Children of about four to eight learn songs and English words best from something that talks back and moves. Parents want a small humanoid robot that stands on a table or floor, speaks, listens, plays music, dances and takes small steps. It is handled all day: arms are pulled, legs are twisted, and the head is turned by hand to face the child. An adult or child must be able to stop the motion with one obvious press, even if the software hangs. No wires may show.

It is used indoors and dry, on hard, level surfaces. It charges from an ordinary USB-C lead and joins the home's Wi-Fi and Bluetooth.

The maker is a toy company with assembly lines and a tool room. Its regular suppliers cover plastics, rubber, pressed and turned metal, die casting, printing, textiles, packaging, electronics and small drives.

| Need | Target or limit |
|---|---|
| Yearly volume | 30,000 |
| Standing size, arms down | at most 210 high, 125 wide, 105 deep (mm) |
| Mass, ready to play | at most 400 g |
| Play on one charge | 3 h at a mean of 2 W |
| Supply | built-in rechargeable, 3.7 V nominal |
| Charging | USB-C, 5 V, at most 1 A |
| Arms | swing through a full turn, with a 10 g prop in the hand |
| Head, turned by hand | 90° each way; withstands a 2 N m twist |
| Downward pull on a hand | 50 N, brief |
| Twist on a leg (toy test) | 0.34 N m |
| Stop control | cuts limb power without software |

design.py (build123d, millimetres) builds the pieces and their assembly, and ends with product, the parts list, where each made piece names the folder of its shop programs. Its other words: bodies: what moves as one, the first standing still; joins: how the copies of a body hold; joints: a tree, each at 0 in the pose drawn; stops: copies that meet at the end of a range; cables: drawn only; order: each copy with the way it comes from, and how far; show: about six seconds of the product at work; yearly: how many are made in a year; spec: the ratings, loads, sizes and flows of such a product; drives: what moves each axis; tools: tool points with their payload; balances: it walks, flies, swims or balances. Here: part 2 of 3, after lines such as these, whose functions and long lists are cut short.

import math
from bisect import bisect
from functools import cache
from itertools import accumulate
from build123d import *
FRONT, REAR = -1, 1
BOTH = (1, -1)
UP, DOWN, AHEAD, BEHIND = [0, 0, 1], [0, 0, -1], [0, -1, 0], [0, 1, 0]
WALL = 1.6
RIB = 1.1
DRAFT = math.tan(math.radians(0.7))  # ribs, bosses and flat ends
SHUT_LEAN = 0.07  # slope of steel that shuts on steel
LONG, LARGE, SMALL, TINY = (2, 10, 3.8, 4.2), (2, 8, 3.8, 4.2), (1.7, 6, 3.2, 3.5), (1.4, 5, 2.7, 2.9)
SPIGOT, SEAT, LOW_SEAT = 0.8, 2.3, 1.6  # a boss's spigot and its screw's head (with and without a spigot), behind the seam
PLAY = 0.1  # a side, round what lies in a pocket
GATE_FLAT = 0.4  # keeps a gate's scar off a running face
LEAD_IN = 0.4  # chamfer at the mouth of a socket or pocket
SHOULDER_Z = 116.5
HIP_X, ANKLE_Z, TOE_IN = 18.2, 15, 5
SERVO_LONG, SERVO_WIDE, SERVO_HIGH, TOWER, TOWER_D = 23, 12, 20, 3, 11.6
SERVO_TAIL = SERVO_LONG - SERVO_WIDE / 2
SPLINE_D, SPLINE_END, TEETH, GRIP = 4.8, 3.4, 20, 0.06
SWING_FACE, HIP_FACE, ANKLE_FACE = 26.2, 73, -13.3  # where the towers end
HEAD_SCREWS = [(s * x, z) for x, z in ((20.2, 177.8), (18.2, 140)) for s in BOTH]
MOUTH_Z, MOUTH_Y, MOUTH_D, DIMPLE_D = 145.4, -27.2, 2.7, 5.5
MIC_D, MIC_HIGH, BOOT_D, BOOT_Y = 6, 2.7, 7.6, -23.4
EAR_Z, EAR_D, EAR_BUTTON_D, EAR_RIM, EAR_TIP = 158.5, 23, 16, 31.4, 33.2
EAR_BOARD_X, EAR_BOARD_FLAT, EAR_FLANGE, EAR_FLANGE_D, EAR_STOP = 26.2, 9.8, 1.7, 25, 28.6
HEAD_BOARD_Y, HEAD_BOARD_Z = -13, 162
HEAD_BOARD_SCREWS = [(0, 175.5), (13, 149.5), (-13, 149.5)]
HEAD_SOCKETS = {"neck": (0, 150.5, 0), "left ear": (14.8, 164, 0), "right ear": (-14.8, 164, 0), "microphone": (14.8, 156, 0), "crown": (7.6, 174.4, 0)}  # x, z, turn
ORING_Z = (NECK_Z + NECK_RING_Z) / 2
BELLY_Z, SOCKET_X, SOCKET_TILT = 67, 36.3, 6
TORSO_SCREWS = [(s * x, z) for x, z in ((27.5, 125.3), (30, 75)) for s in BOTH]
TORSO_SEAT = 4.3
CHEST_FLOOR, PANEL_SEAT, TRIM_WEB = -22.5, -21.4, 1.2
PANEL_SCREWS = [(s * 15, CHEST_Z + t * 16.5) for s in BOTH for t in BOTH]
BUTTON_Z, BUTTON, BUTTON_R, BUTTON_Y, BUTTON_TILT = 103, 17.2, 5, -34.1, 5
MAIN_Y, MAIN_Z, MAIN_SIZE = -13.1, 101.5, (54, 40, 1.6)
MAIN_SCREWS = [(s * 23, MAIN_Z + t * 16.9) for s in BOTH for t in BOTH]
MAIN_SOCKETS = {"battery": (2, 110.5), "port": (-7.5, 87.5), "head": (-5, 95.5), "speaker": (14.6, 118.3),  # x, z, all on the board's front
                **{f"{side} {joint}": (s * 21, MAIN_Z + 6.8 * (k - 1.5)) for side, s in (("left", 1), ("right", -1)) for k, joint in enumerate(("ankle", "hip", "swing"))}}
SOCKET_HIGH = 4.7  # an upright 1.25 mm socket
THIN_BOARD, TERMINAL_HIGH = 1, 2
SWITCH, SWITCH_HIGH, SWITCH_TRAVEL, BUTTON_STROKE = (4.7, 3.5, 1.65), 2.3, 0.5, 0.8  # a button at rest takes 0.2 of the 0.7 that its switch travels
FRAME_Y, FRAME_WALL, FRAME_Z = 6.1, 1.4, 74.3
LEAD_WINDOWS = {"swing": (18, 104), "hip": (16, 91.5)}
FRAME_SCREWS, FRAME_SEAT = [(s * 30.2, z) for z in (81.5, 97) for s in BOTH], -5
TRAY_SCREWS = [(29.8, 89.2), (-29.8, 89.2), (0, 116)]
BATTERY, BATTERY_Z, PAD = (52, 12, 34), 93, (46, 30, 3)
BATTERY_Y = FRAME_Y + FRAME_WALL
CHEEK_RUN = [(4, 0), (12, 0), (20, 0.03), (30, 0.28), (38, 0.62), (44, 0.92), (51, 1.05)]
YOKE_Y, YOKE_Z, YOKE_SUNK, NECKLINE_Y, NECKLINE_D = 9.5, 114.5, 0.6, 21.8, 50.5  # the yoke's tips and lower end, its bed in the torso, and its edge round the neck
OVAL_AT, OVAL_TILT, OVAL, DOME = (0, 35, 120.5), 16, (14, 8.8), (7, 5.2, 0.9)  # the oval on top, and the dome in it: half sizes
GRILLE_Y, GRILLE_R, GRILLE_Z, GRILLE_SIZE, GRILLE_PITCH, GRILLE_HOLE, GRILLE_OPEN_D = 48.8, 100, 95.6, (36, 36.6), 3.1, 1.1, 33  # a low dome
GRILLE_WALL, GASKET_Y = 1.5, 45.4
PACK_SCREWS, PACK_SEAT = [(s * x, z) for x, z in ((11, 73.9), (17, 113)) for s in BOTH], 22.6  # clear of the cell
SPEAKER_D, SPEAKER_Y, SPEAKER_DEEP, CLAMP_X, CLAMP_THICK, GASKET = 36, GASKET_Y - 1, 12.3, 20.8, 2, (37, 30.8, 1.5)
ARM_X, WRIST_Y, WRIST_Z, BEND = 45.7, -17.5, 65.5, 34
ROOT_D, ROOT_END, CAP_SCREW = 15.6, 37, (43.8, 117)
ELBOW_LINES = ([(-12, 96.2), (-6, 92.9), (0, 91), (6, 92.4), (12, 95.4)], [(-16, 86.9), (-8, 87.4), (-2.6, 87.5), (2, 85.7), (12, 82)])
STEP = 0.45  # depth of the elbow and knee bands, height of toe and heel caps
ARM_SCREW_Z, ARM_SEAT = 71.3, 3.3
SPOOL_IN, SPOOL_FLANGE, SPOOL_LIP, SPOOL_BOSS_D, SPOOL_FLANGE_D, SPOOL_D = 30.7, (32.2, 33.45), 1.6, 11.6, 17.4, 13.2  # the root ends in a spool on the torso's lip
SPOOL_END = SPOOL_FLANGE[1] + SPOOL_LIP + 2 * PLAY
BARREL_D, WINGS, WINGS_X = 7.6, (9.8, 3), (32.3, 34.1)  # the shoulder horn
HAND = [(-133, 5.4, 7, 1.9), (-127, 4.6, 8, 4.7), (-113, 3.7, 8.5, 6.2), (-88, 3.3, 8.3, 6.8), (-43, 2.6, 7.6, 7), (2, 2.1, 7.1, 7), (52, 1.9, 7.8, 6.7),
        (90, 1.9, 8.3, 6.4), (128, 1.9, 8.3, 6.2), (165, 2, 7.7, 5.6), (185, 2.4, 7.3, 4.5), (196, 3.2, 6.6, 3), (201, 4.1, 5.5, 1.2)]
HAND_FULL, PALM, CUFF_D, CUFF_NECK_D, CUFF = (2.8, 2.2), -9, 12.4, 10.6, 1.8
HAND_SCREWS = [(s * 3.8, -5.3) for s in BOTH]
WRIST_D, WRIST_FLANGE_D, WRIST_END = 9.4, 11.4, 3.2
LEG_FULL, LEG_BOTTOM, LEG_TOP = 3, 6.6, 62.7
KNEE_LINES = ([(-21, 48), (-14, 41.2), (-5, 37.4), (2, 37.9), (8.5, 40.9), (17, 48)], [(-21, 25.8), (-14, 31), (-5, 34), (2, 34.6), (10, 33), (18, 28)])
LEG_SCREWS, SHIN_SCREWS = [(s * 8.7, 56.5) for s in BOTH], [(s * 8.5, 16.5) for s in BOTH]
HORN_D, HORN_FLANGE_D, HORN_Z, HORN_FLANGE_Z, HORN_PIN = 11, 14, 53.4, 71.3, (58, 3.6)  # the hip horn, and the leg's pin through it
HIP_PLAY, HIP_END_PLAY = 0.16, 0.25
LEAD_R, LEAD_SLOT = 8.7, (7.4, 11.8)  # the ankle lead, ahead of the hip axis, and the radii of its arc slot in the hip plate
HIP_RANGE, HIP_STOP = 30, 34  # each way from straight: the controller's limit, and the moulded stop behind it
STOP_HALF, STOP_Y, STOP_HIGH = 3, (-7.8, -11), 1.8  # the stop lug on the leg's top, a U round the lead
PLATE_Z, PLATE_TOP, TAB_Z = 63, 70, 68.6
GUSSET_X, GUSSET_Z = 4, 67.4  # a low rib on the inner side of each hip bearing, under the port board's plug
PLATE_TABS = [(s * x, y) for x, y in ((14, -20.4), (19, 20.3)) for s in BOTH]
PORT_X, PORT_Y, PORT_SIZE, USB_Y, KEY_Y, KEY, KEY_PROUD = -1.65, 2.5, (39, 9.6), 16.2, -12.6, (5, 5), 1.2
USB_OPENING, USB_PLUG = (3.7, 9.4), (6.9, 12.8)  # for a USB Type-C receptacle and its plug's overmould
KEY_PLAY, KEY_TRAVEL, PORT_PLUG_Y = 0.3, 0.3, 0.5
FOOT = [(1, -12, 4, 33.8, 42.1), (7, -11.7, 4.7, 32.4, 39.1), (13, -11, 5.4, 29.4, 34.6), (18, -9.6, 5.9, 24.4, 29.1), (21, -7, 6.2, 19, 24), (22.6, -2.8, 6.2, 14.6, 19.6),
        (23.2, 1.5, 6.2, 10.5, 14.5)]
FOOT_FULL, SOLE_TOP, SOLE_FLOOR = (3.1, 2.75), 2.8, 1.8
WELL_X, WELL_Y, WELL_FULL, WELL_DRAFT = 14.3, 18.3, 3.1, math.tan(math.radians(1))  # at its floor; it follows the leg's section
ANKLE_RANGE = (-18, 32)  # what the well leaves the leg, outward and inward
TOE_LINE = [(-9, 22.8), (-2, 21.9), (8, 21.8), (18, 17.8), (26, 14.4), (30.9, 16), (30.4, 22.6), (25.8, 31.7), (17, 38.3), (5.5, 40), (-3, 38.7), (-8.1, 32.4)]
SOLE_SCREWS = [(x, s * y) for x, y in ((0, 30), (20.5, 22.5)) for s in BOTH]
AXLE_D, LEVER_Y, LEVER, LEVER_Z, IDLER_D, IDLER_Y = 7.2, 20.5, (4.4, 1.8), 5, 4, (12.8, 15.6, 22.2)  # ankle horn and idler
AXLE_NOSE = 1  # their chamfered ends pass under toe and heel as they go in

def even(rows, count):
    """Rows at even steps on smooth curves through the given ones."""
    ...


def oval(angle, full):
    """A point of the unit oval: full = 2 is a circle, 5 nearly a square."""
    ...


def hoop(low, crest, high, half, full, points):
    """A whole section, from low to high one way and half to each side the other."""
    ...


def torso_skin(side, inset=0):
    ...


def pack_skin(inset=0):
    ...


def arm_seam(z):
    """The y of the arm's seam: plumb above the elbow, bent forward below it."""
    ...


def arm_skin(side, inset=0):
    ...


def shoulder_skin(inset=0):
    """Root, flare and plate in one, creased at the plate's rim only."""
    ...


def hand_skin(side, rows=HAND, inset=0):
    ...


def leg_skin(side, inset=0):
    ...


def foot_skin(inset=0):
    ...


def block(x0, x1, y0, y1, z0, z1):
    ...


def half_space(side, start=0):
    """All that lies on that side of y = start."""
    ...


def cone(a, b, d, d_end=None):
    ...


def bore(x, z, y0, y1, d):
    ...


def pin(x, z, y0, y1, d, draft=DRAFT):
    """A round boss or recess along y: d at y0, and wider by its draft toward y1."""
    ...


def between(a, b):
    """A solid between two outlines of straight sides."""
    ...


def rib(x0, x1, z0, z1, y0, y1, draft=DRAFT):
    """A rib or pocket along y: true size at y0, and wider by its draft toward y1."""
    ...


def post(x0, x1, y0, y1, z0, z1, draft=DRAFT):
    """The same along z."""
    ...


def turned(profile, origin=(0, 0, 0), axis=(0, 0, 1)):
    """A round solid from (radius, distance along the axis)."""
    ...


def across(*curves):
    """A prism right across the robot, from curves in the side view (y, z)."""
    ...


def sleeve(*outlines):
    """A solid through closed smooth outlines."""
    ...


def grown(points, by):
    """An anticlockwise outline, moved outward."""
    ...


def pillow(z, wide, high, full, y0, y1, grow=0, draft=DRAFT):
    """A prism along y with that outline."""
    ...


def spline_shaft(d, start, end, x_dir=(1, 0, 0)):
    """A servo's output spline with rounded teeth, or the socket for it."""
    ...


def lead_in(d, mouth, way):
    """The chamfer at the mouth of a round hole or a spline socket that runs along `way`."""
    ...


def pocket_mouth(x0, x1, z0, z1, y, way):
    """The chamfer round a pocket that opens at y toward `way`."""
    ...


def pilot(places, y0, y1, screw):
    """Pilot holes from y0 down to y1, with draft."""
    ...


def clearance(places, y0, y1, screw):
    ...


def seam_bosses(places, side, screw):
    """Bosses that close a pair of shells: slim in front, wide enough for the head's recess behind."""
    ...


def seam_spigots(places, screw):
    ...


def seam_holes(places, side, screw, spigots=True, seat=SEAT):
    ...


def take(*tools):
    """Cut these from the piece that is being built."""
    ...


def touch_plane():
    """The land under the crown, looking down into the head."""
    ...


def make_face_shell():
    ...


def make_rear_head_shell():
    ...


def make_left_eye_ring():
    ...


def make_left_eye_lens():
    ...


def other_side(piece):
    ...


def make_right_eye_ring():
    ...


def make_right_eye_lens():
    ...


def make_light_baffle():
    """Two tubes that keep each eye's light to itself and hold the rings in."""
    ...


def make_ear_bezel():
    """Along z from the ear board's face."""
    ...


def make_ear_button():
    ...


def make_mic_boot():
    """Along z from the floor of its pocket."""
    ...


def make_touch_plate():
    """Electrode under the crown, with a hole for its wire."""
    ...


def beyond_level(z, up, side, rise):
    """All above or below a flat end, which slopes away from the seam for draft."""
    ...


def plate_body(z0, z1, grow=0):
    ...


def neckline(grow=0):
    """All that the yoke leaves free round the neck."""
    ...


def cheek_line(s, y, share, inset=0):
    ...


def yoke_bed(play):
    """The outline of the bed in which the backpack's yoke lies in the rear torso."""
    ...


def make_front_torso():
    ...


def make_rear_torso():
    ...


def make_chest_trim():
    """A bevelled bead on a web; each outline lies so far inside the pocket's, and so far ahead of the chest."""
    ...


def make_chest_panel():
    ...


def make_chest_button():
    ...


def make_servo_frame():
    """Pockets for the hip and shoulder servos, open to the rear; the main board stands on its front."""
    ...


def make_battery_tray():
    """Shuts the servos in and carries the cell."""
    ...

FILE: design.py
def make_battery_pad():
    """Foam that holds the cell and lets it swell."""
    with BuildPart() as pad:
        with BuildSketch():
            RectangleRounded(*PAD[:2], 2)
        extrude(amount=PAD[2])
    return pad.part


def horn_taper(z0, z1, play=0):
    """The hip horn's journal, which narrows downward for draft."""
    return cone((0, 0, z0), (0, 0, z1), *[HORN_D + play - 1.5 * DRAFT * (HORN_FLANGE_Z - z) for z in (z0, z1)])


def lead_slot():
    """The arc slot for an ankle lead, about the hip's axis. The leg's stop lug lies flat against either end."""
    stop, (inner, outer) = math.radians(HIP_STOP), LEAD_SLOT
    apex = STOP_HALF / math.sin(stop)
    with BuildSketch(mode=Mode.PRIVATE) as slot:
        Circle(outer)
        Circle(inner, mode=Mode.SUBTRACT)
        Polygon((0, apex), *[(-s * (apex + 2 * outer) * math.tan(stop), -2 * outer) for s in BOTH], align=None, mode=Mode.INTERSECT)
        fillet(slot.vertices(), 0.5)
    return slot.sketch


@cache
def make_hip_plate():
    floor, seat = PLATE_Z + WALL, HORN_FLANGE_Z - HIP_END_PLAY
    ends = [PORT_Y + t * PORT_SIZE[0] / 2 for t in BOTH]
    with BuildPart() as plate:
        add(plate_body(PLATE_Z, PLATE_TOP))
        add([block(x - 4, x + 4, y, y - math.copysign(4, y), TAB_Z, PLATE_TOP) for x, y in PLATE_TABS])
        take(plate_body(floor, PLATE_TOP + 1, -1.5))
        for s in BOTH:  # hip bearings with a thrust face at each end, ribbed to the rim
            add([cone((s * HIP_X, 0, floor - 0.5), (s * HIP_X, 0, seat), HORN_FLANGE_D + 0.2, HORN_FLANGE_D), cone((s * HIP_X, 0, LEG_TOP + 0.03), (s * HIP_X, 0, floor - 1), HORN_FLANGE_D - 0.4, HORN_FLANGE_D + 0.2)])
            add([post(s * HIP_X, s * 29, -RIB / 2, RIB / 2, TAB_Z, floor - 0.5), post(s * HIP_X - RIB / 2, s * HIP_X + RIB / 2, 0, 17.9, TAB_Z, floor - 0.5)])
            add(post(s * GUSSET_X, s * HIP_X, -RIB / 2, RIB / 2, GUSSET_Z, floor - 0.5))
            take(Pos(s * HIP_X, 0, 0) * horn_taper(PLATE_Z - 1, seat + 1, HIP_PLAY), lead_in(HORN_D + HIP_PLAY + 0.2, (s * HIP_X, 0, seat), (0, 0, -1)))
        add([post(PORT_X - THIN_BOARD - 1.3, PORT_X + 1.3, y - t * 0.6, y + t * 1.2, PLATE_TOP, floor - 0.5) for t, y in zip(BOTH, ends)])
        take(post(PORT_X - THIN_BOARD - PLAY, PORT_X + PLAY, ends[1] - PLAY, ends[0] + PLAY, floor, PLATE_TOP + 1))  # slots for the port board
        with BuildSketch(Plane.XY.offset(PLATE_Z - 1)), Locations(*[(s * HIP_X, 0) for s in BOTH]):
            add(lead_slot())
        extrude(amount=WALL + 1.5, mode=Mode.SUBTRACT)
        with BuildSketch(Plane.XY.offset(PLATE_Z - 1)):
            with Locations((0, USB_Y)):
                RectangleRounded(*USB_OPENING, 0.6)
            with Locations((0, KEY_Y)):
                RectangleRounded(KEY[0] + 0.3, KEY[1] + 0.3, 1.95)
        extrude(amount=WALL + 1, mode=Mode.SUBTRACT)
        with BuildSketch(Plane.XY.offset(PLATE_Z)), Locations((0, USB_Y)):
            RectangleRounded(*USB_PLUG, 2)
        extrude(amount=0.6, mode=Mode.SUBTRACT)
    return plate.part


def make_power_key():
    """Ahead of the thighs, where a finger reaches it. Its ears stand on z = 0 and keep it in the hip plate."""
    with BuildPart() as key:
        with BuildSketch():
            RectangleRounded(*KEY, 1.8)
        extrude(amount=-WALL - KEY_PLAY - KEY_PROUD, taper=0.7)
        chamfer(key.faces().sort_by(Axis.Z)[0].edges(), LEAD_IN)
        with BuildSketch():
            RectangleRounded(KEY[0], KEY[1] + 2, 1)
        extrude(amount=1)
        take(block(-KEY[0], PORT_X + 0.2, -KEY[1], KEY[1], -KEY_PLAY - KEY_TRAVEL - 0.3, 2))  # step under the port board
    return key.part


# ---------------------------------------------------------------- backpack
@cache
def beyond_cheek(s, inset=0):
    """All outside a cheek."""
    lines = [cheek_line(s, y, share, inset) for y, share in even(CHEEK_RUN, 12)]
    return Solid.make_loft([Wire([line, *Wire.make_polygon([line @ 1, line @ 1 + (s * 20, 0, 0), line @ 0 + (s * 20, 0, 0), line @ 0], close=False).edges()]) for line in lines])


def grille_dome(inset, within):
    """What lies `inset` under the grille's face, within that solid."""
    ball = Solid.make_sphere(GRILLE_R - inset, Plane((0, GRILLE_Y - GRILLE_R, GRILLE_Z)), angle1=-90, angle2=90).rotate(Axis((0, GRILLE_Y - GRILLE_R, GRILLE_Z), UP), -90)
    return ball & within


def grille_holes():
    """Staggered holes: those over the speaker go through, the others are blind."""
    half = GRILLE_PITCH / 2
    spots = [(i * half, j * half) for i in range(-11, 12) for j in range(-11, 12) if (i + j) % 2 == 0]
    spots = [(x, z) for x, z in spots if abs(x / (GRILLE_SIZE[0] / 2 - 0.9)) ** 3.6 + abs(z / (GRILLE_SIZE[1] / 2 - 0.9)) ** 3.6 < 1]
    faces = [(x, z, GRILLE_Y - (x * x + z * z) / (2 * GRILLE_R)) for x, z in spots]
    return [bore(x, GRILLE_Z + z, y + 0.5, y - (GRILLE_WALL + 0.3 if math.hypot(x, z) < GRILLE_OPEN_D / 2 - 0.6 else 0.5), GRILLE_HOLE) for x, z, y in faces]


@cache
def make_backpack():
    clamp_y = SPEAKER_Y - SPEAKER_DEEP
    clamp_screws = [(s * CLAMP_X, GRILLE_Z) for s in BOTH]
    top = Pos(OVAL_AT) * Rot(-OVAL_TILT, 0, 0)
    with BuildPart() as room:
        add(pack_skin(WALL + 0.2))
        take(half_space(REAR, GASKET_Y), *[beyond_cheek(s, WALL) for s in BOTH])
        take(*[pin(x, z, clamp_y, 52, 3.9) for x, z in clamp_screws], *[pin(x, z, 10, 52, 3.9) for x, z in PACK_SCREWS])
    with BuildPart() as torso:
        add(torso_skin(REAR, -0.08))
        take(yoke_bed(0.07) - torso_skin(REAR, YOKE_SUNK - 0.02))
    with BuildPart() as oval_panel:
        with BuildSketch(Plane(top).offset(-4)):
            Ellipse(*OVAL)
        extrude(amount=8)
        take(pack_skin(0.18))
    with BuildPart() as dome:
        with BuildSketch(Plane(top).offset(-1.3)):
            Ellipse(DOME[0] * 1.25, DOME[1] * 1.25)
        for share in (0.95, 0.6, 0.12):
            with BuildSketch(Plane(top).offset(DOME[2] - (DOME[2] + 1.3) * (share / 1.25) ** 2)):
                Ellipse(DOME[0] * share, DOME[1] * share)
        loft()
    with BuildPart() as pack:
        add(pack_skin())
        take(*[beyond_cheek(s) for s in BOTH])
        take(neckline(), half_space(FRONT, YOKE_Y))
        take(oval_panel.part)
        add(dome.part)
        take(room.part)
        take(torso.part)
        add([pin(x, z, PACK_SEAT, 31, 4.1) for x, z in PACK_SCREWS])
        take(pillow(GRILLE_Z, *GRILLE_SIZE, (3.6, 3.6), GASKET_Y + 0.8, GRILLE_Y, -0.3, 0.4))
        add(grille_dome(0, pillow(GRILLE_Z, *GRILLE_SIZE, (3.6, 3.6), GASKET_Y + 0.4, GRILLE_Y + 1, 0.6)))
        take(grille_dome(GRILLE_WALL, bore(0, GRILLE_Z, GASKET_Y - 1, GRILLE_Y, GRILLE_OPEN_D + 0.4)))
        take(*pilot(PACK_SCREWS, PACK_SEAT - 1, PACK_SEAT + 12, LARGE), *pilot(clamp_screws, clamp_y - 1, clamp_y + 7, SMALL))
        take(*grille_holes())
    return pack.part


def make_speaker_gasket():
    """Foam ring between grille and speaker."""
    with BuildPart() as gasket:
        with BuildSketch():
            Circle(GASKET[0] / 2)
            Circle(GASKET[1] / 2, mode=Mode.SUBTRACT)
        extrude(amount=GASKET[2])
    return gasket.part


def make_speaker_clamp():
    """A strap with a cup for the speaker's magnet; z = 0 bears on it."""
    with BuildPart() as clamp:
        with BuildSketch():
            SlotCenterToCenter(2 * CLAMP_X, 5)
            Polygon(*[(s * x, s * y) for s in BOTH for x, y in ((CLAMP_X, -2.4), (CLAMP_X, 2.4), (4, 10.5), (-4, 10.5))], align=None)
            Circle(11.4)
            Circle(6, mode=Mode.SUBTRACT)
            with GridLocations(2 * CLAMP_X, 0, 2, 1):
                Circle(SMALL[0] / 2 + 0.15, mode=Mode.SUBTRACT)
        extrude(amount=-CLAMP_THICK)
        with BuildSketch():
            Circle(11.3)
            Circle(10.1, mode=Mode.SUBTRACT)
        extrude(amount=2.5, taper=1.5)
    return clamp.part


# ---------------------------------------------------------------- arms
def wrist_place():
    return Pos(ARM_X, WRIST_Y, WRIST_Z) * Rot(-BEND, 0, 0)


def wrist_bore(side, grow=0):
    """The seat of the hand's stem; in the rear half it is tapered, to free it from the core."""
    d = WRIST_D + 2 * PLAY + 2 * grow
    return wrist_place() * (cone((0, 0, -32), (0, 0, 8), d + 1.26, d - 0.24) if side > 0 else cone((0, 0, -40), (0, 0, 8), d))


def arm_side(side, start=0):
    """All that lies on that side of the arm's seam."""
    levels = [50, 62, 74, 82, 86, 88.5, 90.5, 92.5, 95, 99, 107, 120, 135]
    seam = [(arm_seam(z) + side * start, z) for z in levels]
    return across(seam, [(side * 70, levels[-1])], [(side * 70, levels[0])])


def horn_seat(side, grow=0):
    """The room in the spool where the shoulder horn floats, driving the arm by its wings."""
    r, wall = BARREL_D / 2 + 0.2 + grow, WINGS_X[1] + 1.5
    return [turned([(0, SPOOL_IN - 0.6), (r, SPOOL_IN - 0.6), (r, wall - 0.2), (SPOOL_D / 2 - WALL + grow, wall + 0.8), (SPOOL_D / 2 - WALL + grow, ROOT_END + 1), (0, ROOT_END + 1)], (0, 0, SHOULDER_Z), (1, 0, 0)),
            rib(WINGS_X[0] - 0.25 - grow, WINGS_X[1] + 0.25 + grow, SHOULDER_Z - WINGS[1] / 2 - 0.05 - grow, SHOULDER_Z + WINGS[1] / 2 + 0.05 + grow, side * (WINGS[0] / 2 + 0.25 + grow), -side)]


def arm_shell(side, inside):
    """What both halves of the left arm share: spool, shoulder, elbow band and wrist."""
    boss, flange, journal = SPOOL_BOSS_D / 2, SPOOL_FLANGE_D / 2, SPOOL_D / 2
    with BuildPart() as room:
        add(arm_skin(side, WALL))
        take(beyond_level(WRIST_Z + 3.2, -1, side, DRAFT), wrist_place() * block(-15, 15, -15, 15, WALL, -15))
        add(shoulder_skin(WALL))
        take(*seam_bosses([CAP_SCREW], side, SMALL), *inside)
    with BuildPart() as shell:
        add(arm_skin(side))
        take(wrist_place() * block(-15, 15, -15, 15, 0, -15))
        take(across(ELBOW_LINES[0], ELBOW_LINES[1][::-1]) - arm_skin(side, STEP))
        add(shoulder_skin())
        add(turned([(0, SPOOL_IN), (boss - 0.3, SPOOL_IN), (boss, SPOOL_IN + 0.3), (boss, SPOOL_FLANGE[0] - 0.03), (flange, SPOOL_FLANGE[0]), (flange, SPOOL_FLANGE[1] - 0.03),
                    (journal, SPOOL_FLANGE[1]), (journal, SPOOL_END + 1), (0, SPOOL_END + 1)], (0, 0, SHOULDER_Z), (1, 0, 0)))
        take(arm_side(-side))
        take(room.part)
        take(wrist_bore(side))
        for cut in horn_seat(side):
            take(cut)
    return shell.part


def wrist_groove(grow=0):
    """Room for the hand's flange behind the wrist's wall."""
    return wrist_place() * cone((0, 0, WALL - 0.05 - grow), (0, 0, 8), WRIST_FLANGE_D + 0.4 + 2 * grow)


@cache
def make_left_front_arm():
    seam = arm_seam(ARM_SCREW_Z)
    with BuildPart() as arm:
        add(arm_shell(FRONT, []))
        take(wrist_groove())
        add(pin(ARM_X, ARM_SCREW_Z, seam + ARM_SEAT, seam - 8.2, 3.7))  # the boss also keys the hand
        add(seam_spigots([CAP_SCREW], SMALL))
        take(*pilot([(ARM_X, ARM_SCREW_Z)], seam + ARM_SEAT + 1, seam - 5, SMALL), *seam_holes([CAP_SCREW], FRONT, SMALL))
    return arm.part


@cache
def make_left_rear_arm():
    seat = arm_seam(ARM_SCREW_Z) + ARM_SEAT
    with BuildPart() as arm:
        add(arm_shell(REAR, [pin(ARM_X, ARM_SCREW_Z, seat + 1, 15, SMALL[3] + 2.1)]))
        add(pin(ARM_X, ARM_SCREW_Z, seat, seat + 3.6, SMALL[3] + 2))
        take(pin(ARM_X, ARM_SCREW_Z, seat + 1.4, 15, SMALL[3] - 0.1), *clearance([(ARM_X, ARM_SCREW_Z)], seat - 1, seat + 2, SMALL))
        take(*seam_holes([CAP_SCREW], REAR, SMALL))
    return arm.part


def make_right_front_arm():
    return other_side(make_left_front_arm())


def make_right_rear_arm():
    return other_side(make_left_rear_arm())

def make_shoulder_horn():
    """It takes the swing servo's spline; its wings turn the arm and pass on no other load."""
    start, r, tip = SWING_FACE + 0.3, BARREL_D / 2, SWING_FACE + SPLINE_END + 0.3
    with BuildPart() as horn:
        add(turned([(0, start), (r - 0.07, start), (r, WINGS_X[0]), (r, WINGS_X[1]), (0, WINGS_X[1])], (0, 0, SHOULDER_Z), (1, 0, 0)))
        add(block(*WINGS_X, -WINGS[0] / 2, WINGS[0] / 2, SHOULDER_Z - WINGS[1] / 2, SHOULDER_Z + WINGS[1] / 2))
        take(spline_shaft(SPLINE_D - GRIP, (start - 1, 0, SHOULDER_Z), (tip, 0, SHOULDER_Z), (0, 0, 1)), lead_in(SPLINE_D, (start, 0, SHOULDER_Z), (1, 0, 0)))
        take(cone((tip + 1.3, 0, SHOULDER_Z), (WINGS_X[1] + 1, 0, SHOULDER_Z), 3.6, 3.7))
    return horn.part


def hand_pockets(side, grow=0):
    """Palm, thumb and fingers are cored from the seam."""
    return [rib(-1.5 - grow, 1.5 + grow, -5.5 - grow, 0.2 + grow, side * (3.6 + grow), -side), pin(-4.9, PALM + 0.3, side * (3.3 + grow), -side, 1.8 + 2 * grow),
            hand_skin(side, [*HAND[2:5], (12, *HAND[5][1:])], 1.55 - grow)]


def hand_half(side):
    """Half of the left hand, about the wrist; the fingers point to -z. The front half's flange holds it in the arm."""
    r, under = WRIST_D / 2, WALL + PLAY
    head = [(WRIST_FLANGE_D / 2, WRIST_END), (WRIST_FLANGE_D / 2, under)] if side < 0 else [(r - 0.3, WRIST_END)]
    with BuildPart() as hand:
        add(hand_skin(side))
        add(turned([(0, WRIST_END), *head, (r, under), (r, 0), (CUFF_D / 2, 0), (CUFF_D / 2, -0.5), (CUFF_NECK_D / 2, -CUFF), (4, -4.4), (0, -4.4)]))
        take(half_space(-side))
        take(*hand_pockets(side))
        if side < 0:
            take(Rot(BEND, 0, 0) * block(-2.1, 2.1, -10, 5, ARM_SCREW_Z - WRIST_Z - 2.2, 12))  # notch round the arm's boss
            take(*pilot(HAND_SCREWS, 1, -4.2, TINY))
        else:
            take(*clearance(HAND_SCREWS, -1, 3, TINY), *[pin(x, z, LOW_SEAT, 10, TINY[3] - 0.1) for x, z in HAND_SCREWS])
    return hand.part


@cache
def make_left_front_hand():
    return hand_half(FRONT)


@cache
def make_left_rear_hand():
    return hand_half(REAR)


def make_right_front_hand():
    return other_side(make_left_front_hand())


def make_right_rear_hand():
    return other_side(make_left_rear_hand())


# ---------------------------------------------------------------- legs and feet (both sides share them)
def ankle_servo_place():
    return Location(Plane((0, ANKLE_FACE, ANKLE_Z), x_dir=(0, 0, -1), z_dir=(0, -1, 0)))


def leg_top_opening(grow=0):
    """The hip horn's seat, and the notch for the ankle lead."""
    return [horn_taper(HORN_Z - 0.3, LEG_TOP + 2, 0.08 + 2 * grow), rib(-1.3 - grow, 1.3 + grow, LEG_TOP - 3, LEG_TOP + 2, -LEAD_R - 0.9 - grow, -1)]


def behind_stop(grow=0):
    """A shallow relief in the leg's top, from which the core draws the back of the stop lug."""
    return rib(-STOP_HALF - grow, STOP_HALF + grow, LEG_TOP - 0.15 - grow, LEG_TOP + STOP_HIGH + grow, STOP_Y[0] - grow, 1, SHUT_LEAN)


def leg_shell(side, inside):
    """What both halves of a leg share: knee band, the hip horn's seat, servo pocket and screw bosses."""
    top, half = ANKLE_Z + SERVO_TAIL, (SERVO_WIDE + PLAY) / 2  # the pocket's draft adds to its play
    saddles = [rib(s * 2.6, s * 14, HORN_Z + 0.3, HORN_Z + 1.9, -side * 4, side * 25) for s in BOTH]
    pocket_ribs = [rib(s * 3, s * 14, top - 1.4, top + 1.2, -side * 4, side * 25) for s in BOTH]
    with BuildPart() as room:
        add(leg_skin(side, WALL))
        take(beyond_level(LEG_BOTTOM + 1.5, -1, side, DRAFT), beyond_level(LEG_TOP - WALL, 1, side, -DRAFT))
        take(*saddles, *pocket_ribs, *seam_bosses(LEG_SCREWS, side, SMALL), *seam_bosses(SHIN_SCREWS, side, TINY), *inside)
    with BuildPart() as shell:
        add(leg_skin(side) & half_space(side))
        take(beyond_level(LEG_BOTTOM, -1, side, DRAFT), beyond_level(LEG_TOP, 1, side, -DRAFT))
        take(across(KNEE_LINES[0], KNEE_LINES[1][::-1]) - leg_skin(side, STEP))
        take(room.part)
        back = ANKLE_FACE + TOWER + (SERVO_HIGH + PLAY if side > 0 else -PLAY)
        pocket = rib(-half, half, ANKLE_Z - half, top + PLAY / 2, back, -side)
        take(pocket.chamfer(1.8, None, [e for e in pocket.edges() if e.center().Z < ANKLE_Z and abs(e.center().X) > 1 and 1 < side * e.center().Y < 9]))
        take(pocket_mouth(-half - 0.1, half + 0.1, ANKLE_Z, top + 0.2, 0, -side) & block(-9, 9, -1, 1, top - 3, top + 3), *leg_top_opening())
    return shell.part


@cache
def make_front_leg():
    with BuildPart() as leg:
        add(leg_shell(FRONT, [pin(0, ANKLE_Z, ANKLE_FACE - 0.1, -25, AXLE_D + 2.6)]))
        add(seam_spigots(LEG_SCREWS, SMALL))
        add(rib(-STOP_HALF, STOP_HALF, LEG_TOP - WALL / 2, LEG_TOP + STOP_HIGH, *STOP_Y, -DRAFT) - leg_top_opening())  # it stops a leg that is turned by hand, and shields the lead
        take(behind_stop())
        take(bore(0, ANKLE_Z, ANKLE_FACE + 1, -20, AXLE_D + 0.2), cone((0, -15.9, ANKLE_Z), (0, -17.4, ANKLE_Z), AXLE_D, AXLE_D + 1.8))
        take(*seam_holes(LEG_SCREWS, FRONT, SMALL), *seam_holes(SHIN_SCREWS, FRONT, TINY, seat=LOW_SEAT))
    return leg.part


@cache
def make_rear_leg():
    back, (pin_z, pin_d), tip = ANKLE_FACE + TOWER + SERVO_HIGH, HORN_PIN, 0.4 - HORN_D / 2
    with BuildPart() as leg:
        add(leg_shell(REAR, [pin(0, ANKLE_Z, back - 0.5, 25, IDLER_D + 2.8), rib(-0.7, 0.7, pin_z, LEG_TOP, 2, 25)]))
        add(turned([(0, tip), (pin_d / 2 - 0.6, tip), (pin_d / 2 - 0.1, tip + 0.6), (pin_d / 2 + 0.1, 15.9), (0, 15.9)], (0, 0, pin_z), (0, 1, 0)))  # pin through the hip horn
        take(bore(0, ANKLE_Z, back - 1, 20, IDLER_D), bore(0, ANKLE_Z, IDLER_Y[1], 20, AXLE_D + 0.4), lead_in(IDLER_D + 0.3, (0, IDLER_Y[1], ANKLE_Z), (0, -1, 0)))
        take(*seam_holes(LEG_SCREWS, REAR, SMALL), *seam_holes(SHIN_SCREWS, REAR, TINY, False, LOW_SEAT))
    return leg.part


def horn_pin_hole(end=HORN_D):
    z, d = HORN_PIN
    return pin(0, z, -HORN_D / 2 - 1, end, d - 0.115, 0.01)


def make_hip_horn():
    """It hangs on the hip plate by its flange and runs in the plate's bore; the leg grips its lower end."""
    top, tip = HIP_FACE - 0.3, HIP_FACE - SPLINE_END
    with BuildPart() as horn:
        add(horn_taper(HORN_Z, HORN_FLANGE_Z))
        chamfer(horn.edges().sort_by(Axis.Z)[0], LEAD_IN)
        add(cone((0, 0, HORN_FLANGE_Z), (0, 0, top), HORN_FLANGE_D))
        take(block(HORN_FLANGE_D / 2 - GATE_FLAT, HORN_FLANGE_D, -5, 5, HORN_FLANGE_Z, HIP_FACE))
        take(spline_shaft(SPLINE_D, (0, 0, tip), (0, 0, top + 1)), lead_in(SPLINE_D, (0, 0, top), (0, 0, -1)))
        take(cone((0, 0, HORN_Z - 1), (0, 0, tip - 1.4), 6.7, 6.3), cone((0, 0, HORN_Z), (0, 0, top), SMALL[0] + 0.3))
        take(horn_pin_hole())
    return horn.part


def make_ankle_horn():
    """It slides on the servo's spline, led by the leg's bore; its pointed lever stands in the sole."""
    start, end, r, half = -ANKLE_FACE + 0.6, LEVER_Y + LEVER[1], AXLE_D / 2, LEVER[0] / 2
    lever = [(-half, ANKLE_Z), (-half, LEVER_Z + 2), (-half + 1.2, LEVER_Z), (half - 1.2, LEVER_Z), (half, LEVER_Z + 2), (half, ANKLE_Z)]
    with BuildPart() as horn:
        add(turned([(0, start), (r - 0.5, start), (r - 0.1, start + LEAD_IN), (r, end - AXLE_NOSE), (r - AXLE_NOSE, end), (0, end)], (0, 0, ANKLE_Z), (0, -1, 0)))
        add(between(*[[(x, -y, z) for x, z in lever] for y in (LEVER_Y, end)]))
        take(spline_shaft(SPLINE_D + 0.02, (0, ANKLE_FACE, ANKLE_Z), (0, ANKLE_FACE - SPLINE_END, ANKLE_Z)), lead_in(SPLINE_D, (0, -start, ANKLE_Z), (0, -1, 0)))
        take(pin(0, ANKLE_Z, ANKLE_FACE - SPLINE_END - 1.4, -25, 3))
    return horn.part


def make_ankle_idler():
    """The ankle's rear pivot: a round pin, shut in between the leg and the sole's saddle."""
    (tip, seat, end), r, stem = IDLER_Y, AXLE_D / 2 - 0.05, IDLER_D / 2 - 0.075
    with BuildPart() as idler:
        add(turned([(0, tip), (stem - LEAD_IN, tip), (stem, tip + 0.8), (stem, seat), (r - 0.07, seat), (r, end - AXLE_NOSE), (r - AXLE_NOSE, end), (0, end)], (0, 0, ANKLE_Z), (0, 1, 0)))
        take(pin(0, ANKLE_Z, seat + WALL, 25, 3))
    return idler.part


def foot_well(grow=0):
    """The well for the leg: round on the outer side, and open to the inner."""
    outlines = []
    for z in (SOLE_TOP + WALL - 1.2 * grow, 28):
        out = grow + WELL_DRAFT * (z - SOLE_TOP - WALL)
        points = [Vector((WELL_X + out) * c, (WELL_Y + out) * s, z) for c, s in (oval(math.pi * k / 16, WELL_FULL) for k in range(-8, 9))]
        curve = Edge.make_spline(points, tangents=[(1, 0, 0), (-1, 0, 0)])
        outlines.append(Wire([curve, *Wire.make_polygon([points[-1], points[-1] - (30, 0, 0), points[0] - (30, 0, 0), points[0]], close=False).edges()]))
    return Solid.make_loft(outlines, ruled=True)


def axle_slots(grow=0):
    """Slots in the well's end walls, open below through its floor; they lean, as the core that forms them shuts on the cavity."""
    r, lean, reach = AXLE_D / 2 + 0.08 + grow, 0.06 * ANKLE_Z, WELL_Y - 3.1
    with BuildPart() as slots:
        for s in BOTH:
            add([bore(0, ANKLE_Z, s * 15, s * 21.5, 2 * r), between(*[[(x, s * y, z) for x, z in ((-r - lean, 0), (r + lean, 0), (r, ANKLE_Z), (-r, ANKLE_Z))] for y in (15, 21.5)])])
        take(post(-9, 9, -reach, reach, -1, 25, 0.06))
    return slots.part.solids()


@cache
def make_foot_cover():
    caps = [sleeve(*[[(x, s * y, z) for x, y in grown(TOE_LINE, -DRAFT * z)] for z in (3.5, 26)]) for s in BOTH]
    with BuildPart() as room:
        add(foot_skin(WALL))
        take(foot_well(1.5))
        take(*[cone((x, y, SOLE_TOP + 0.7), (x, y, 25), 4.1, 5) for x, y in SOLE_SCREWS])
    with BuildPart() as cover:
        add(foot_skin() & block(-30, 50, -50, 50, SOLE_TOP, 30))
        add([cap & foot_skin(-STEP) for cap in caps])
        take(room.part)
        take(foot_well(), *axle_slots())
        take(*[cone((x, y, SOLE_TOP), (x, y, SOLE_TOP + 12.2), 1.68, 1.4) for x, y in SOLE_SCREWS])
    return cover.part


def sole_body(z0, z1, grow, draft=0.03):
    row = even(FOOT, 100)
    row = min(row, key=lambda r: abs(r[0] - SOLE_TOP))
    points = hoop(*row[1:], FOOT_FULL, 11)
    return [[(x, y, z) for x, y in grown(points, grow + draft * (z - SOLE_TOP))] for z in (z0, z1)]


@cache
def make_sole():
    seat = 2
    with BuildPart() as sole:
        add(sleeve(sole_body(0, 1, -0.6)[0], *sole_body(0.7, SOLE_TOP, 0)))
        take(sleeve(*sole_body(SOLE_FLOOR, SOLE_TOP + 1, -1.7)))
        add([block(-10.5, WELL_X, y - RIB / 2, y + RIB / 2, 1, SOLE_TOP) for y in (-12, 0, 12)])  # ribs under the well
        add([cone((x, y, 1), (x, y, SOLE_TOP + 0.7), 7, 6.8) for x, y in SOLE_SCREWS])
        for s in BOTH:  # saddles for horn and idler; each has a funnel and a pocket for the horn's lever, as the sole serves both feet
            lever = (-LEVER[0] / 2 - 0.07, LEVER[0] / 2 + 0.07, s * (LEVER_Y - PLAY), s * (LEVER_Y + LEVER[1] + PLAY))
            add(post(-3.5, 3.5, s * (WELL_Y + 0.7), s * (LEVER_Y + LEVER[1] + 1.7), ANKLE_Z - 1, 1))
            take(bore(0, ANKLE_Z, s * WELL_Y, s * (LEVER_Y + LEVER[1] + 0.2), AXLE_D + 0.08), block(-4, 4, s * WELL_Y, s * (LEVER_Y + LEVER[1] + 0.2), ANKLE_Z - 2.4, ANKLE_Z))
            take(post(*lever, SOLE_FLOOR + 1.5, ANKLE_Z), post(*lever, ANKLE_Z - 4.6, ANKLE_Z, 0.16))
        take(*[cone((x, y, -1), (x, y, seat), LARGE[3] + 0.1, LARGE[3]) for x, y in SOLE_SCREWS], *[cone((x, y, 0), (x, y, 5), LARGE[0] + 0.3) for x, y in SOLE_SCREWS])
    return sole.part


# ---------------------------------------------------------------- circuit boards, bare
HEAD_BOARD = [(-20, -16), (20, -16), (20, 8), (11, 17), (-11, 17), (-20, 8)]
EAR_BOARD_D, BOARD_HOLE = EAR_FLANGE_D - 0.1, 2.2


def make_main_board():
    with BuildPart() as board:
        with BuildSketch():
            Rectangle(*MAIN_SIZE[:2])
            with Locations(*[(x, z - MAIN_Z) for x, z in MAIN_SCREWS]):
                Circle(BOARD_HOLE / 2, mode=Mode.SUBTRACT)
        extrude(amount=MAIN_SIZE[2])
    return board.part


def make_head_board():
    with BuildPart() as board:
        with BuildSketch():
            Polygon(*HEAD_BOARD, align=None)
            with Locations(*[(x, z - HEAD_BOARD_Z) for x, z in HEAD_BOARD_SCREWS]):
                Circle(BOARD_HOLE / 2, mode=Mode.SUBTRACT)
        extrude(amount=THIN_BOARD)
    return board.part


def make_ear_board():
    with BuildPart() as board:
        with BuildSketch():
            Circle(EAR_BOARD_D / 2)
            Rectangle(30, 2 * EAR_BOARD_FLAT, mode=Mode.INTERSECT)
        extrude(amount=THIN_BOARD)
    return board.part


def make_port_board():
    with BuildPart() as board:
        with BuildSketch():
            Rectangle(*PORT_SIZE)
        extrude(amount=THIN_BOARD)
    return board.part


# ---------------------------------------------------------------- bought parts
def make_servo_case():
    """The output leaves the tower at the origin, along +z."""
    with BuildPart() as case:
        with Locations((SERVO_WIDE / 2, 0, -TOWER)):
            Box(SERVO_LONG, SERVO_WIDE, SERVO_HIGH, align=(Align.MAX, Align.CENTER, Align.MAX))
        fillet(case.edges().filter_by(Axis.Z).group_by(Axis.X)[-1], 3.2)
        fillet(case.edges().filter_by(Axis.Z).group_by(Axis.X)[0], 1)
        Cylinder(TOWER_D / 2, TOWER, align=(Align.CENTER, Align.CENTER, Align.MAX))
        Cylinder(SPLINE_D / 2 + 0.15, 6, align=(Align.CENTER, Align.CENTER, Align.MAX), mode=Mode.SUBTRACT)
    return case.part


def make_servo_output():
    r = SPLINE_D / 2
    with BuildPart() as shaft:
        add([cone((0, 0, -6), (0, 0, 0.1), SPLINE_D + 0.2), spline_shaft(SPLINE_D, (0, 0, 0.1), (0, 0, SPLINE_END))])
        take(turned([(r - LEAD_IN, SPLINE_END), (r + 0.2, SPLINE_END - LEAD_IN - 0.2), (r + 0.2, SPLINE_END)]), cone((0, 0, SPLINE_END), (0, 0, SPLINE_END - 5.8), 1.35))
    return shaft.part


def make_battery():
    with BuildPart() as cell:
        Box(*BATTERY)
        fillet(cell.edges().filter_by(Axis.X), 2)
    return cell.part


def make_speaker():
    """The rim stands on z = 0 and the magnet points to +z."""
    r = SPEAKER_D / 2
    with BuildPart() as speaker:
        with BuildSketch(Plane.XZ):
            Polygon((r, 0), (r, 2.4), (r - 1.5, 2.4), (11, 6.8), (10, 6.8), (10, SPEAKER_DEEP), (0, SPEAKER_DEEP), (0, 2), (5, 3.8), (r - 3.5, 0.8), (r - 2.5, 0.8), (r - 2.5, 0), align=None)
        revolve(axis=Axis.Z)
    return speaker.part


def make_microphone():
    with BuildPart() as capsule:
        Cylinder(MIC_D / 2, MIC_HIGH, align=(Align.CENTER, Align.CENTER, Align.MIN))
    return capsule.part


def make_tact_switch():
    with BuildPart() as switch:
        Box(*SWITCH, align=(Align.CENTER, Align.CENTER, Align.MIN))
        take(cone((0, 0, 0.9 - SWITCH_TRAVEL), (0, 0, 2), 2.1))
    return switch.part


def make_tact_plunger():
    with BuildPart() as plunger:
        add(cone((0, 0, 0.9), (0, 0, SWITCH_HIGH), 2))
    return plunger.part


def make_side_switch():
    """It lies on z = 0; the plunger's tip is at the origin and is pushed toward +y."""
    with BuildPart() as switch:
        add(block(-2.35, 2.35, 1, 4.5, 0, 1.65))
        take(block(-1.35, 1.35, 0.5, 2.5 + KEY_TRAVEL, 0.3, 1.35))
    return switch.part


def make_side_plunger():
    with BuildPart() as plunger:
        add(block(-1.3, 1.3, 0, 2.5, 0.35, 1.3))
    return plunger.part


def make_neck_ring():
    with BuildPart() as ring:
        Torus(12.5, 0.5)
    return ring.part


def make_screw(size):
    """Pan head with a cross recess; it bears on z = 0."""
    d, length, head, _ = size
    with BuildPart() as screw:
        with BuildSketch(Plane.XZ):
            Polygon((0, -length), (0.1 * d, -length), (d / 2, 0.8 * d - length), (d / 2, 0), (head / 2, 0), (head / 2, 0.48 * d), (0.65 * d, 0.83 * d), (0, 0.83 * d), align=None)
        revolve(axis=Axis.Z)
        with BuildSketch(Plane.XY.offset(0.83 * d)):
            Rectangle(d, 0.2 * d)
            Rectangle(0.2 * d, d)
        extrude(amount=-0.45 * d, mode=Mode.SUBTRACT)
    return screw.part


# ---------------------------------------------------------------- places
def facing(origin, z_dir, x_dir=None):
    return Location(Plane(origin, x_dir=x_dir or ((0, 0, 1) if z_dir[0] else (1, 0, 0)), z_dir=z_dir))


def from_behind(places, y):
    """Screws whose heads bear at y and look to the rear."""
    return [facing((x, y, z), (0, 1, 0)) for x, z in places]


def leg_place(s):
    return Pos(s * HIP_X, 0, 0) * Rot(0, 0, -s * TOE_IN)


def foot_place(s):
    return leg_place(s) * Rot(0, 0, 0 if s > 0 else 180)


def hand_place(s):
    return Pos(s * ARM_X, WRIST_Y, WRIST_Z) * Rot(-BEND, 0, 0)


def arm_turn(s):
    return Rot(0, 0, 0 if s > 0 else 180)


def ear_place(s, out=0):
    return facing((s * (EAR_BOARD_X + out), 0, EAR_Z), (s, 0, 0))


PORT_Z = PLATE_Z + WALL + PORT_SIZE[1] / 2
KEY_Z = PLATE_Z + WALL + KEY_PLAY

if __name__ == "__main__":
    here, ahead, behind = Location(), (0, -1, 0), (0, 1, 0)
    long, large, small, tiny = make_screw(LONG), make_screw(LARGE), make_screw(SMALL), make_screw(TINY)
    servo_case, servo_output, shoulder_horn = make_servo_case(), make_servo_output(), make_shoulder_horn()
    ear_bezel, ear_button, ear_board, switch, plunger = make_ear_bezel(), make_ear_button(), make_ear_board(), make_tact_switch(), make_tact_plunger()
    front_leg, rear_leg, cover, sole = make_front_leg(), make_rear_leg(), make_foot_cover(), make_sole()
    hip_horn, ankle_horn, idler = make_hip_horn(), make_ankle_horn(), make_ankle_idler()
    swing = [facing((s * SWING_FACE, 0, SHOULDER_Z), (s, 0, 0)) for s in BOTH]
    hips = [facing((s * HIP_X, 0, HIP_FACE), (0, 0, -1), (s, 0, 0)) for s in BOTH]
    hip_outputs = [leg_place(s) * facing((0, 0, HIP_FACE), (0, 0, -1)) for s in BOTH]
    ankles = [leg_place(s) * ankle_servo_place() for s in BOTH]
    switches = [facing((0, MAIN_Y, BUTTON_Z), ahead), ear_place(1), ear_place(-1)]
    power = facing((PORT_X, KEY_Y, KEY_Z + 1), (1, 0, 0), behind)
    assembly = Compound(children=[
        here * make_front_torso(),  # Front torso-1
        here * make_rear_torso(),  # Rear torso-1
        here * make_chest_trim(),  # Chest trim-1
        here * make_chest_panel(),  # Chest panel-1
        here * make_chest_button(),  # Chest button-1
        facing((0, MAIN_Y + MAIN_SIZE[2], MAIN_Z), ahead) * make_main_board(),  # Main board-1
        here * make_servo_frame(),  # Servo frame-1
        here * make_battery_tray(),  # Battery tray-1
        Pos(0, BATTERY_Y + BATTERY[1] / 2, BATTERY_Z) * make_battery(),  # Battery-1
        facing((0, BATTERY_Y + BATTERY[1], BATTERY_Z), behind) * make_battery_pad(),  # Battery pad-1
        here * make_hip_plate(),  # Hip plate-1
        facing((PORT_X - THIN_BOARD, PORT_Y, PORT_Z), (1, 0, 0), behind) * make_port_board(),  # Port board-1
        power * make_side_switch(),  # Power switch-1
        power * make_side_plunger(),  # Power plunger-1
        Pos(0, KEY_Y, KEY_Z) * make_power_key(),  # Power key-1
        here * make_backpack(),  # Backpack-1
        facing((0, GASKET_Y, GRILLE_Z), ahead) * make_speaker_gasket(),  # Speaker gasket-1
        facing((0, SPEAKER_Y, GRILLE_Z), ahead) * make_speaker(),  # Speaker-1
        facing((0, SPEAKER_Y - SPEAKER_DEEP, GRILLE_Z), behind) * make_speaker_clamp(),  # Speaker clamp-1
        here * make_face_shell(),  # Face shell-1
        here * make_rear_head_shell(),  # Rear head shell-1
        here * make_left_eye_ring(),  # Left eye ring-1
        here * make_right_eye_ring(),  # Right eye ring-1
        here * make_left_eye_lens(),  # Left eye lens-1
        here * make_right_eye_lens(),  # Right eye lens-1
        here * make_light_baffle(),  # Light baffle-1
        facing((0, HEAD_BOARD_Y + THIN_BOARD, HEAD_BOARD_Z), ahead) * make_head_board(),  # Head board-1
        facing((0, BOOT_Y, MOUTH_Z), behind) * make_mic_boot(),  # Mic boot-1
        facing((0, BOOT_Y + 1, MOUTH_Z), behind) * make_microphone(),  # Microphone-1
        touch_plane() * make_touch_plate(),  # Touch plate-1
        Pos(0, 0, ORING_Z) * make_neck_ring(),  # Neck ring-1
        *[ear_place(s) * ear_bezel for s in BOTH],  # Ear bezel
        *[ear_place(s) * ear_button for s in BOTH],  # Ear button
        *[ear_place(s, -THIN_BOARD) * ear_board for s in BOTH],  # Ear board
        *[place * switch for place in switches],  # Tact switch
        *[place * plunger for place in switches],  # Tact plunger
        *[place * servo_case for place in swing + hips + ankles],  # Servo case
        *[place * servo_output for place in swing + hip_outputs + ankles],  # Servo output
        *[arm_turn(s) * shoulder_horn for s in BOTH],  # Shoulder horn
        here * make_left_front_arm(),  # Left front arm-1
        here * make_left_rear_arm(),  # Left rear arm-1
        here * make_right_front_arm(),  # Right front arm-1
        here * make_right_rear_arm(),  # Right rear arm-1
        hand_place(1) * make_left_front_hand(),  # Left front hand-1
        hand_place(1) * make_left_rear_hand(),  # Left rear hand-1
        hand_place(-1) * make_right_front_hand(),  # Right front hand-1
        hand_place(-1) * make_right_rear_hand(),  # Right rear hand-1
        *[leg_place(s) * hip_horn for s in BOTH],  # Hip horn
        *[leg_place(s) * front_leg for s in BOTH],  # Front leg
        *[leg_place(s) * rear_leg for s in BOTH],  # Rear leg
        *[leg_place(s) * ankle_horn for s in BOTH],  # Ankle horn
        *[leg_place(s) * idler for s in BOTH],  # Ankle idler
        *[foot_place(s) * cover for s in BOTH],  # Foot cover
        *[foot_place(s) * sole for s in BOTH],  # Sole
        *[place * large for place in from_behind(HEAD_SCREWS, SEAT)],  # Head screw
        *[place * long for place in from_behind(TORSO_SCREWS, TORSO_SEAT)],  # Torso screw
        *[facing((x, -FRAME_Y - FRAME_WALL, z), ahead) * large for x, z in FRAME_SCREWS],  # Frame screw
        *[place * large for place in from_behind(TRAY_SCREWS, BATTERY_Y)],  # Tray screw
        *[facing((x, PACK_SEAT - 1.5, z), ahead) * large for x, z in PACK_SCREWS],  # Backpack screw
        *[foot_place(s) * facing((x, y, 2), (0, 0, -1)) * large for s in BOTH for x, y in SOLE_SCREWS],  # Sole screw
        *[place * small for place in from_behind(PANEL_SCREWS, PANEL_SEAT)],  # Panel screw
        *[facing((x, MAIN_Y, z), ahead) * small for x, z in MAIN_SCREWS],  # Main board screw
        *[place * small for place in from_behind(HEAD_BOARD_SCREWS, HEAD_BOARD_Y + THIN_BOARD)],  # Head board screw
        *[facing((s * CLAMP_X, SPEAKER_Y - SPEAKER_DEEP - CLAMP_THICK, GRILLE_Z), ahead) * small for s in BOTH],  # Clamp screw
        *[facing((s * CAP_SCREW[0], SEAT, CAP_SCREW[1]), behind) * small for s in BOTH],  # Cap screw
        *[facing((s * ARM_X, arm_seam(ARM_SCREW_Z) + ARM_SEAT + 1.4, ARM_SCREW_Z), behind) * small for s in BOTH],  # Arm screw
        *[facing((s * HIP_X, 0, HIP_FACE - SPLINE_END - 1.4), (0, 0, -1)) * small for s in BOTH],  # Hip screw
        *[leg_place(s) * place * small for s in BOTH for place in from_behind(LEG_SCREWS, SEAT)],  # Thigh screw
        *[leg_place(s) * place * tiny for s in BOTH for place in from_behind(SHIN_SCREWS, LOW_SEAT)],  # Shin screw
        *[hand_place(s) * place * tiny for s in BOTH for place in from_behind(HAND_SCREWS, LOW_SEAT)],  # Hand screw
    ])


# ---------------------------------------------------------------- product
WHITE, GREY = "#f4f2ee plastic", "#9ca3ad plastic"
SIDES = (("left", 1, 1), ("right", -1, 2))
SERVO = "9 g micro servo 23 x 12 x 23, 3.7 V, 0.15 N m and 0.6 A at stall, 300:1 gearbox, slip clutch, full-turn potentiometer"
TACT, SIDE_TACT = "tact switch EVQP2, 4.7 x 3.5 x 2.5, 0.7 travel, 15 V 20 mA", "side-push tact switch EVQPUJ, 12 V 50 mA"
PAIR, THREE = ["red", "black"], ["orange", "red", "brown"]


def made(finish, material, *names):
    return {n: {"folder": n.lower().replace(" ", "_"), "material": material, "finish": finish} for n in names}


def screws(size, *names):
    return {f"{n} screw": {"bought": f"TAPPING {size[0]}x{size[1]}"} for n in names}


def some(name, first, last):
    return [f"{name}-{k}" for k in range(first, last + 1)]


def share(name, n, each):
    """The copies on one side, where each side has that many."""
    return some(name, each * (n - 1) + 1, each * n)


def put(copies, way=None, travel=12):
    copies = [copies] if isinstance(copies, str) else copies
    return {"put": copies, "from": list(way), "travel": travel} if way else {"put": copies}


def toward(place, way):
    return [round(v, 5) for v in (place * Pos(way)).position - place.position]


def spot(place, point):
    return [round(v, 3) for v in (place * Pos(point)).position]


def ear_steps(side, s, n):
    return {"group": f"{side} ear", "steps": [put(f"Ear board-{n}"), put([f"Tact switch-{n + 1}", f"Tact plunger-{n + 1}"], (s, 0, 0)),
                                              put(f"Ear button-{n}", (s, 0, 0)), put(f"Ear bezel-{n}", (s, 0, 0))]}

def arm_steps(side, s, n):
    """Hand and horn go into the front half from behind."""
    name, back = side.title(), toward(hand_place(s), (0, 1, 0))
    return [{"group": f"{side} hand", "steps": [put(f"{name} front hand-1"), put(f"{name} rear hand-1", back), put(share("Hand screw", n, 2), back)]},
            {"group": f"{side} arm", "steps": [put(f"{name} front arm-1"), put(f"@{side} hand", back, 25), put(f"Shoulder horn-{n}", BEHIND), put(f"{name} rear arm-1", BEHIND, 20),
                                               put([f"Arm screw-{n}", f"Cap screw-{n}"], BEHIND, 16)]}]


def shin_steps(side, s, n):
    return {"group": f"{side} shin", "steps": [put(f"Front leg-{n}"), put([f"Servo case-{n + 4}", f"Servo output-{n + 4}"], toward(leg_place(s), (0, 1, 0)), 25)]}


def leg_steps(side, s, n):
    """The chassis stands on its head, so the foot's cover lies on the leg's end while horn and idler slide in from its hollow toe and heel.
    The shin's last move is along the hip horn, and brings its stop lug into the hip plate's slot."""
    back, front = toward(leg_place(s), (0, 1, 0)), toward(leg_place(s), (0, -1, 0))
    return [put(f"Hip screw-{n}", DOWN, 25), {"put": [f"@{side} shin"], "path": [[0, 0, -STOP_HIGH - LEAD_IN], toward(leg_place(s), (0, -25, 0))]}, put(f"Rear leg-{n}", back, 25),
            put(share("Thigh screw", n, 2) + share("Shin screw", n, 2), back, 22), put(f"Foot cover-{n}", DOWN, 25),
            {"put": [f"Ankle horn-{n}"], "path": [toward(leg_place(s), (0, -3, 0)), [0, 0, -20]]},
            {"put": [f"Ankle idler-{n}"], "path": [toward(leg_place(s), (0, 3.1, 0)), [0, 0, -20]]},
            put(f"Sole-{n}", DOWN, 15), put(share("Sole screw", n, 4), DOWN)]


def limb_bodies(side, s, n):
    name = side.title()
    return {f"{side} arm": [f"Servo output-{n}", f"Shoulder horn-{n}", f"{name} front arm-1", f"{name} rear arm-1", f"Arm screw-{n}", f"Cap screw-{n}",
                            f"{name} front hand-1", f"{name} rear hand-1", *share("Hand screw", n, 2)],
            f"{side} leg": [f"Servo output-{n + 2}", f"Hip horn-{n}", f"Hip screw-{n}", f"Front leg-{n}", f"Rear leg-{n}", f"Servo case-{n + 4}", f"Ankle idler-{n}",
                            *share("Thigh screw", n, 2), *share("Shin screw", n, 2)],
            f"{side} foot": [f"Servo output-{n + 4}", f"Ankle horn-{n}", f"Foot cover-{n}", f"Sole-{n}", *share("Sole screw", n, 4)],
            f"{side} ear button": [f"Ear button-{n}", f"Tact plunger-{n + 1}"]}


def hinge(name, on, moves, at, axis, low, high, **more):
    return {"name": name, "type": "hinge", "on": on, "moves": moves, "at": list(at), "axis": list(axis), "range": [low, high], **more}


def key_slide(name, on, at, axis, n):
    holds = [f"Tact switch-{n}", f"Tact plunger-{n}"] if n else ["Power switch-1", "Power plunger-1"]
    return {"name": name, "type": "slide", "on": on, "moves": name, "at": list(at), "axis": list(axis), "range": [0, SWITCH_TRAVEL if n else KEY_TRAVEL], "holds_by": holds}


def limb_joints(side, s, n):
    """Near the end of a hip's range the controller keeps the feet apart."""
    return [hinge(f"{side} shoulder swing", "torso", f"{side} arm", (s * SOCKET_X, 0, SHOULDER_Z), (-1, 0, 0), -180, 180),
            hinge(f"{side} hip", "torso", f"{side} leg", (s * HIP_X, 0, PLATE_Z), (0, 0, s), TOE_IN - HIP_RANGE, TOE_IN + HIP_RANGE),
            hinge(f"{side} ankle", f"{side} leg", f"{side} foot", (s * HIP_X, 0, ANKLE_Z), toward(leg_place(s), (0, s, 0)), *ANKLE_RANGE),
            key_slide(f"{side} ear button", "head", (s * EAR_RIM, 0, EAR_Z), (-s, 0, 0), n + 1)]


def limb_drives(side, s, n):
    micro = {"rated": 0.06, "peak": 0.15, "speed": 400}
    return [{"joint": f"{side} shoulder swing", "by": [f"Servo case-{n}", f"Servo output-{n}"], **micro},
            {"joint": f"{side} hip", "by": [f"Servo case-{n + 2}", f"Servo output-{n + 2}"], **micro},
            {"joint": f"{side} ankle", "by": [f"Servo case-{n + 4}", f"Servo output-{n + 4}"], **micro}]


def limb_joins(side, s, n):
    """The press is light: the spline carries the torque, and the arm keeps the horn on."""
    name = side.title()
    return [[f"Shoulder horn-{n}", f"Servo output-{n}", "press"],
            [f"{name} eye lens-1", f"{name} eye ring-1", "weld"], [f"Tact switch-{n + 1}", f"Ear board-{n}", "solder"]]


def dance(swing, hip, ankle, seconds):
    """One pose of the dance; each joint's value is a pair, for the left and the right."""
    moves = {"shoulder swing": swing, "hip": hip, "ankle": ankle}
    return {"move": {f"{side} {joint}": pair[n - 1] for joint, pair in moves.items() for side, s, n in SIDES}, "seconds": seconds}


def lead(d, colours, out, into, *runs):
    """A bundle of wires that leaves along `out` and ends along `into`; each run is a body and the points that it carries."""
    held = [(body, Vector(p)) for body, *points in runs for p in points]
    legs = [(b - a).normalized() for (_, a), (_, b) in zip(held, held[1:])]
    ways = [Vector(out), *[(a + b).normalized() for a, b in zip(legs, legs[1:])], Vector(into)]
    asides = [Plane((0, 0, 0), z_dir=out).x_dir]
    for before, way in zip(ways, ways[1:]):
        asides.append(asides[-1] - (before + way) * (asides[-1].dot(way) / (1 + before.dot(way))))
    count = len(colours)
    radius = d / 2 / math.sin(math.pi / count) if count > 1 else 0
    return [{"d": d, "finish": f"{colour} plastic",
             "through": [[body, [round(v, 2) for v in p + aside.rotate(Axis((0, 0, 0), way), 360 * k / count) * radius], [round(v, 3) for v in way]]
                         for (body, p), way, aside in zip(held, ways, asides)]} for k, colour in enumerate(colours)]


def main_plug(name):
    x, z = MAIN_SOCKETS[name]
    return x, MAIN_Y - SOCKET_HIGH, z


def to_socket(name, *points):
    """From a socket on the main board's front over these points, which lie ahead of the board."""
    return [main_plug(name), *[(x, MAIN_Y - SOCKET_HIGH - 1.7, z) for x, z in points]]


def head_plug(name):
    x, z, _ = HEAD_SOCKETS[name]
    return x, HEAD_BOARD_Y + THIN_BOARD + TERMINAL_HIGH, z


def limb_leads(side, s, n):
    """Leads to the three servos of one side, and the pair to its ear."""
    leg, edge, gap = leg_place(s), MAIN_SIZE[0] / 2 + 1.3, -FRAME_Y - FRAME_WALL - 1.1

    def handed(*points):
        return [(s * x, y, z) for x, y, z in points]

    def round_edge(joint):
        x, z = MAIN_SOCKETS[f"{side} {joint}"]
        return [*to_socket(f"{side} {joint}", (x + s * 3.2, z)), (s * edge, MAIN_Y - 2.4, z)]

    def to_window(joint):
        (x, z), level = LEAD_WINDOWS[joint], MAIN_SOCKETS[f"{side} {joint}"][1]
        return [*round_edge(joint), *handed((edge - 2.4, gap - 0.8, level), (x + 3, gap - 0.4, (z + level) / 2), (x, -SERVO_WIDE / 2, z))]

    return [*lead(0.7, THREE, AHEAD, BEHIND, ("torso", *to_window("swing"))),
            *lead(0.7, THREE, AHEAD, BEHIND, ("torso", *to_window("hip"))),
            *lead(0.7, THREE, AHEAD, DOWN, ("torso", *to_socket(f"{side} ankle", (s * 19.4, 88.2)), *handed((17.4, -17.4, 81), (17, -14, 75), (17.8, -10.2, 69))),
                  (f"{side} leg", *[spot(leg, p) for p in ((0, -LEAD_R, 64.4), (0, -LEAD_R, 60), (0, -10, 52), (3, -11, 38), (-3, -5, 36), (-4, -1, 46), (-2, 5, 49), (0, 7, 42),
                                                           (0, 6, ANKLE_Z + SERVO_TAIL))])),
            *lead(0.6, PAIR, BEHIND, (s, 0, 0), ("head", head_plug(f"{side} ear"), *handed((13.6, 2, 166), (11, 13, 165), (9, 14, 158), (12, 3, 157.6),
                                                                                          (EAR_BOARD_X - THIN_BOARD - TERMINAL_HIGH, 0, EAR_Z))))]
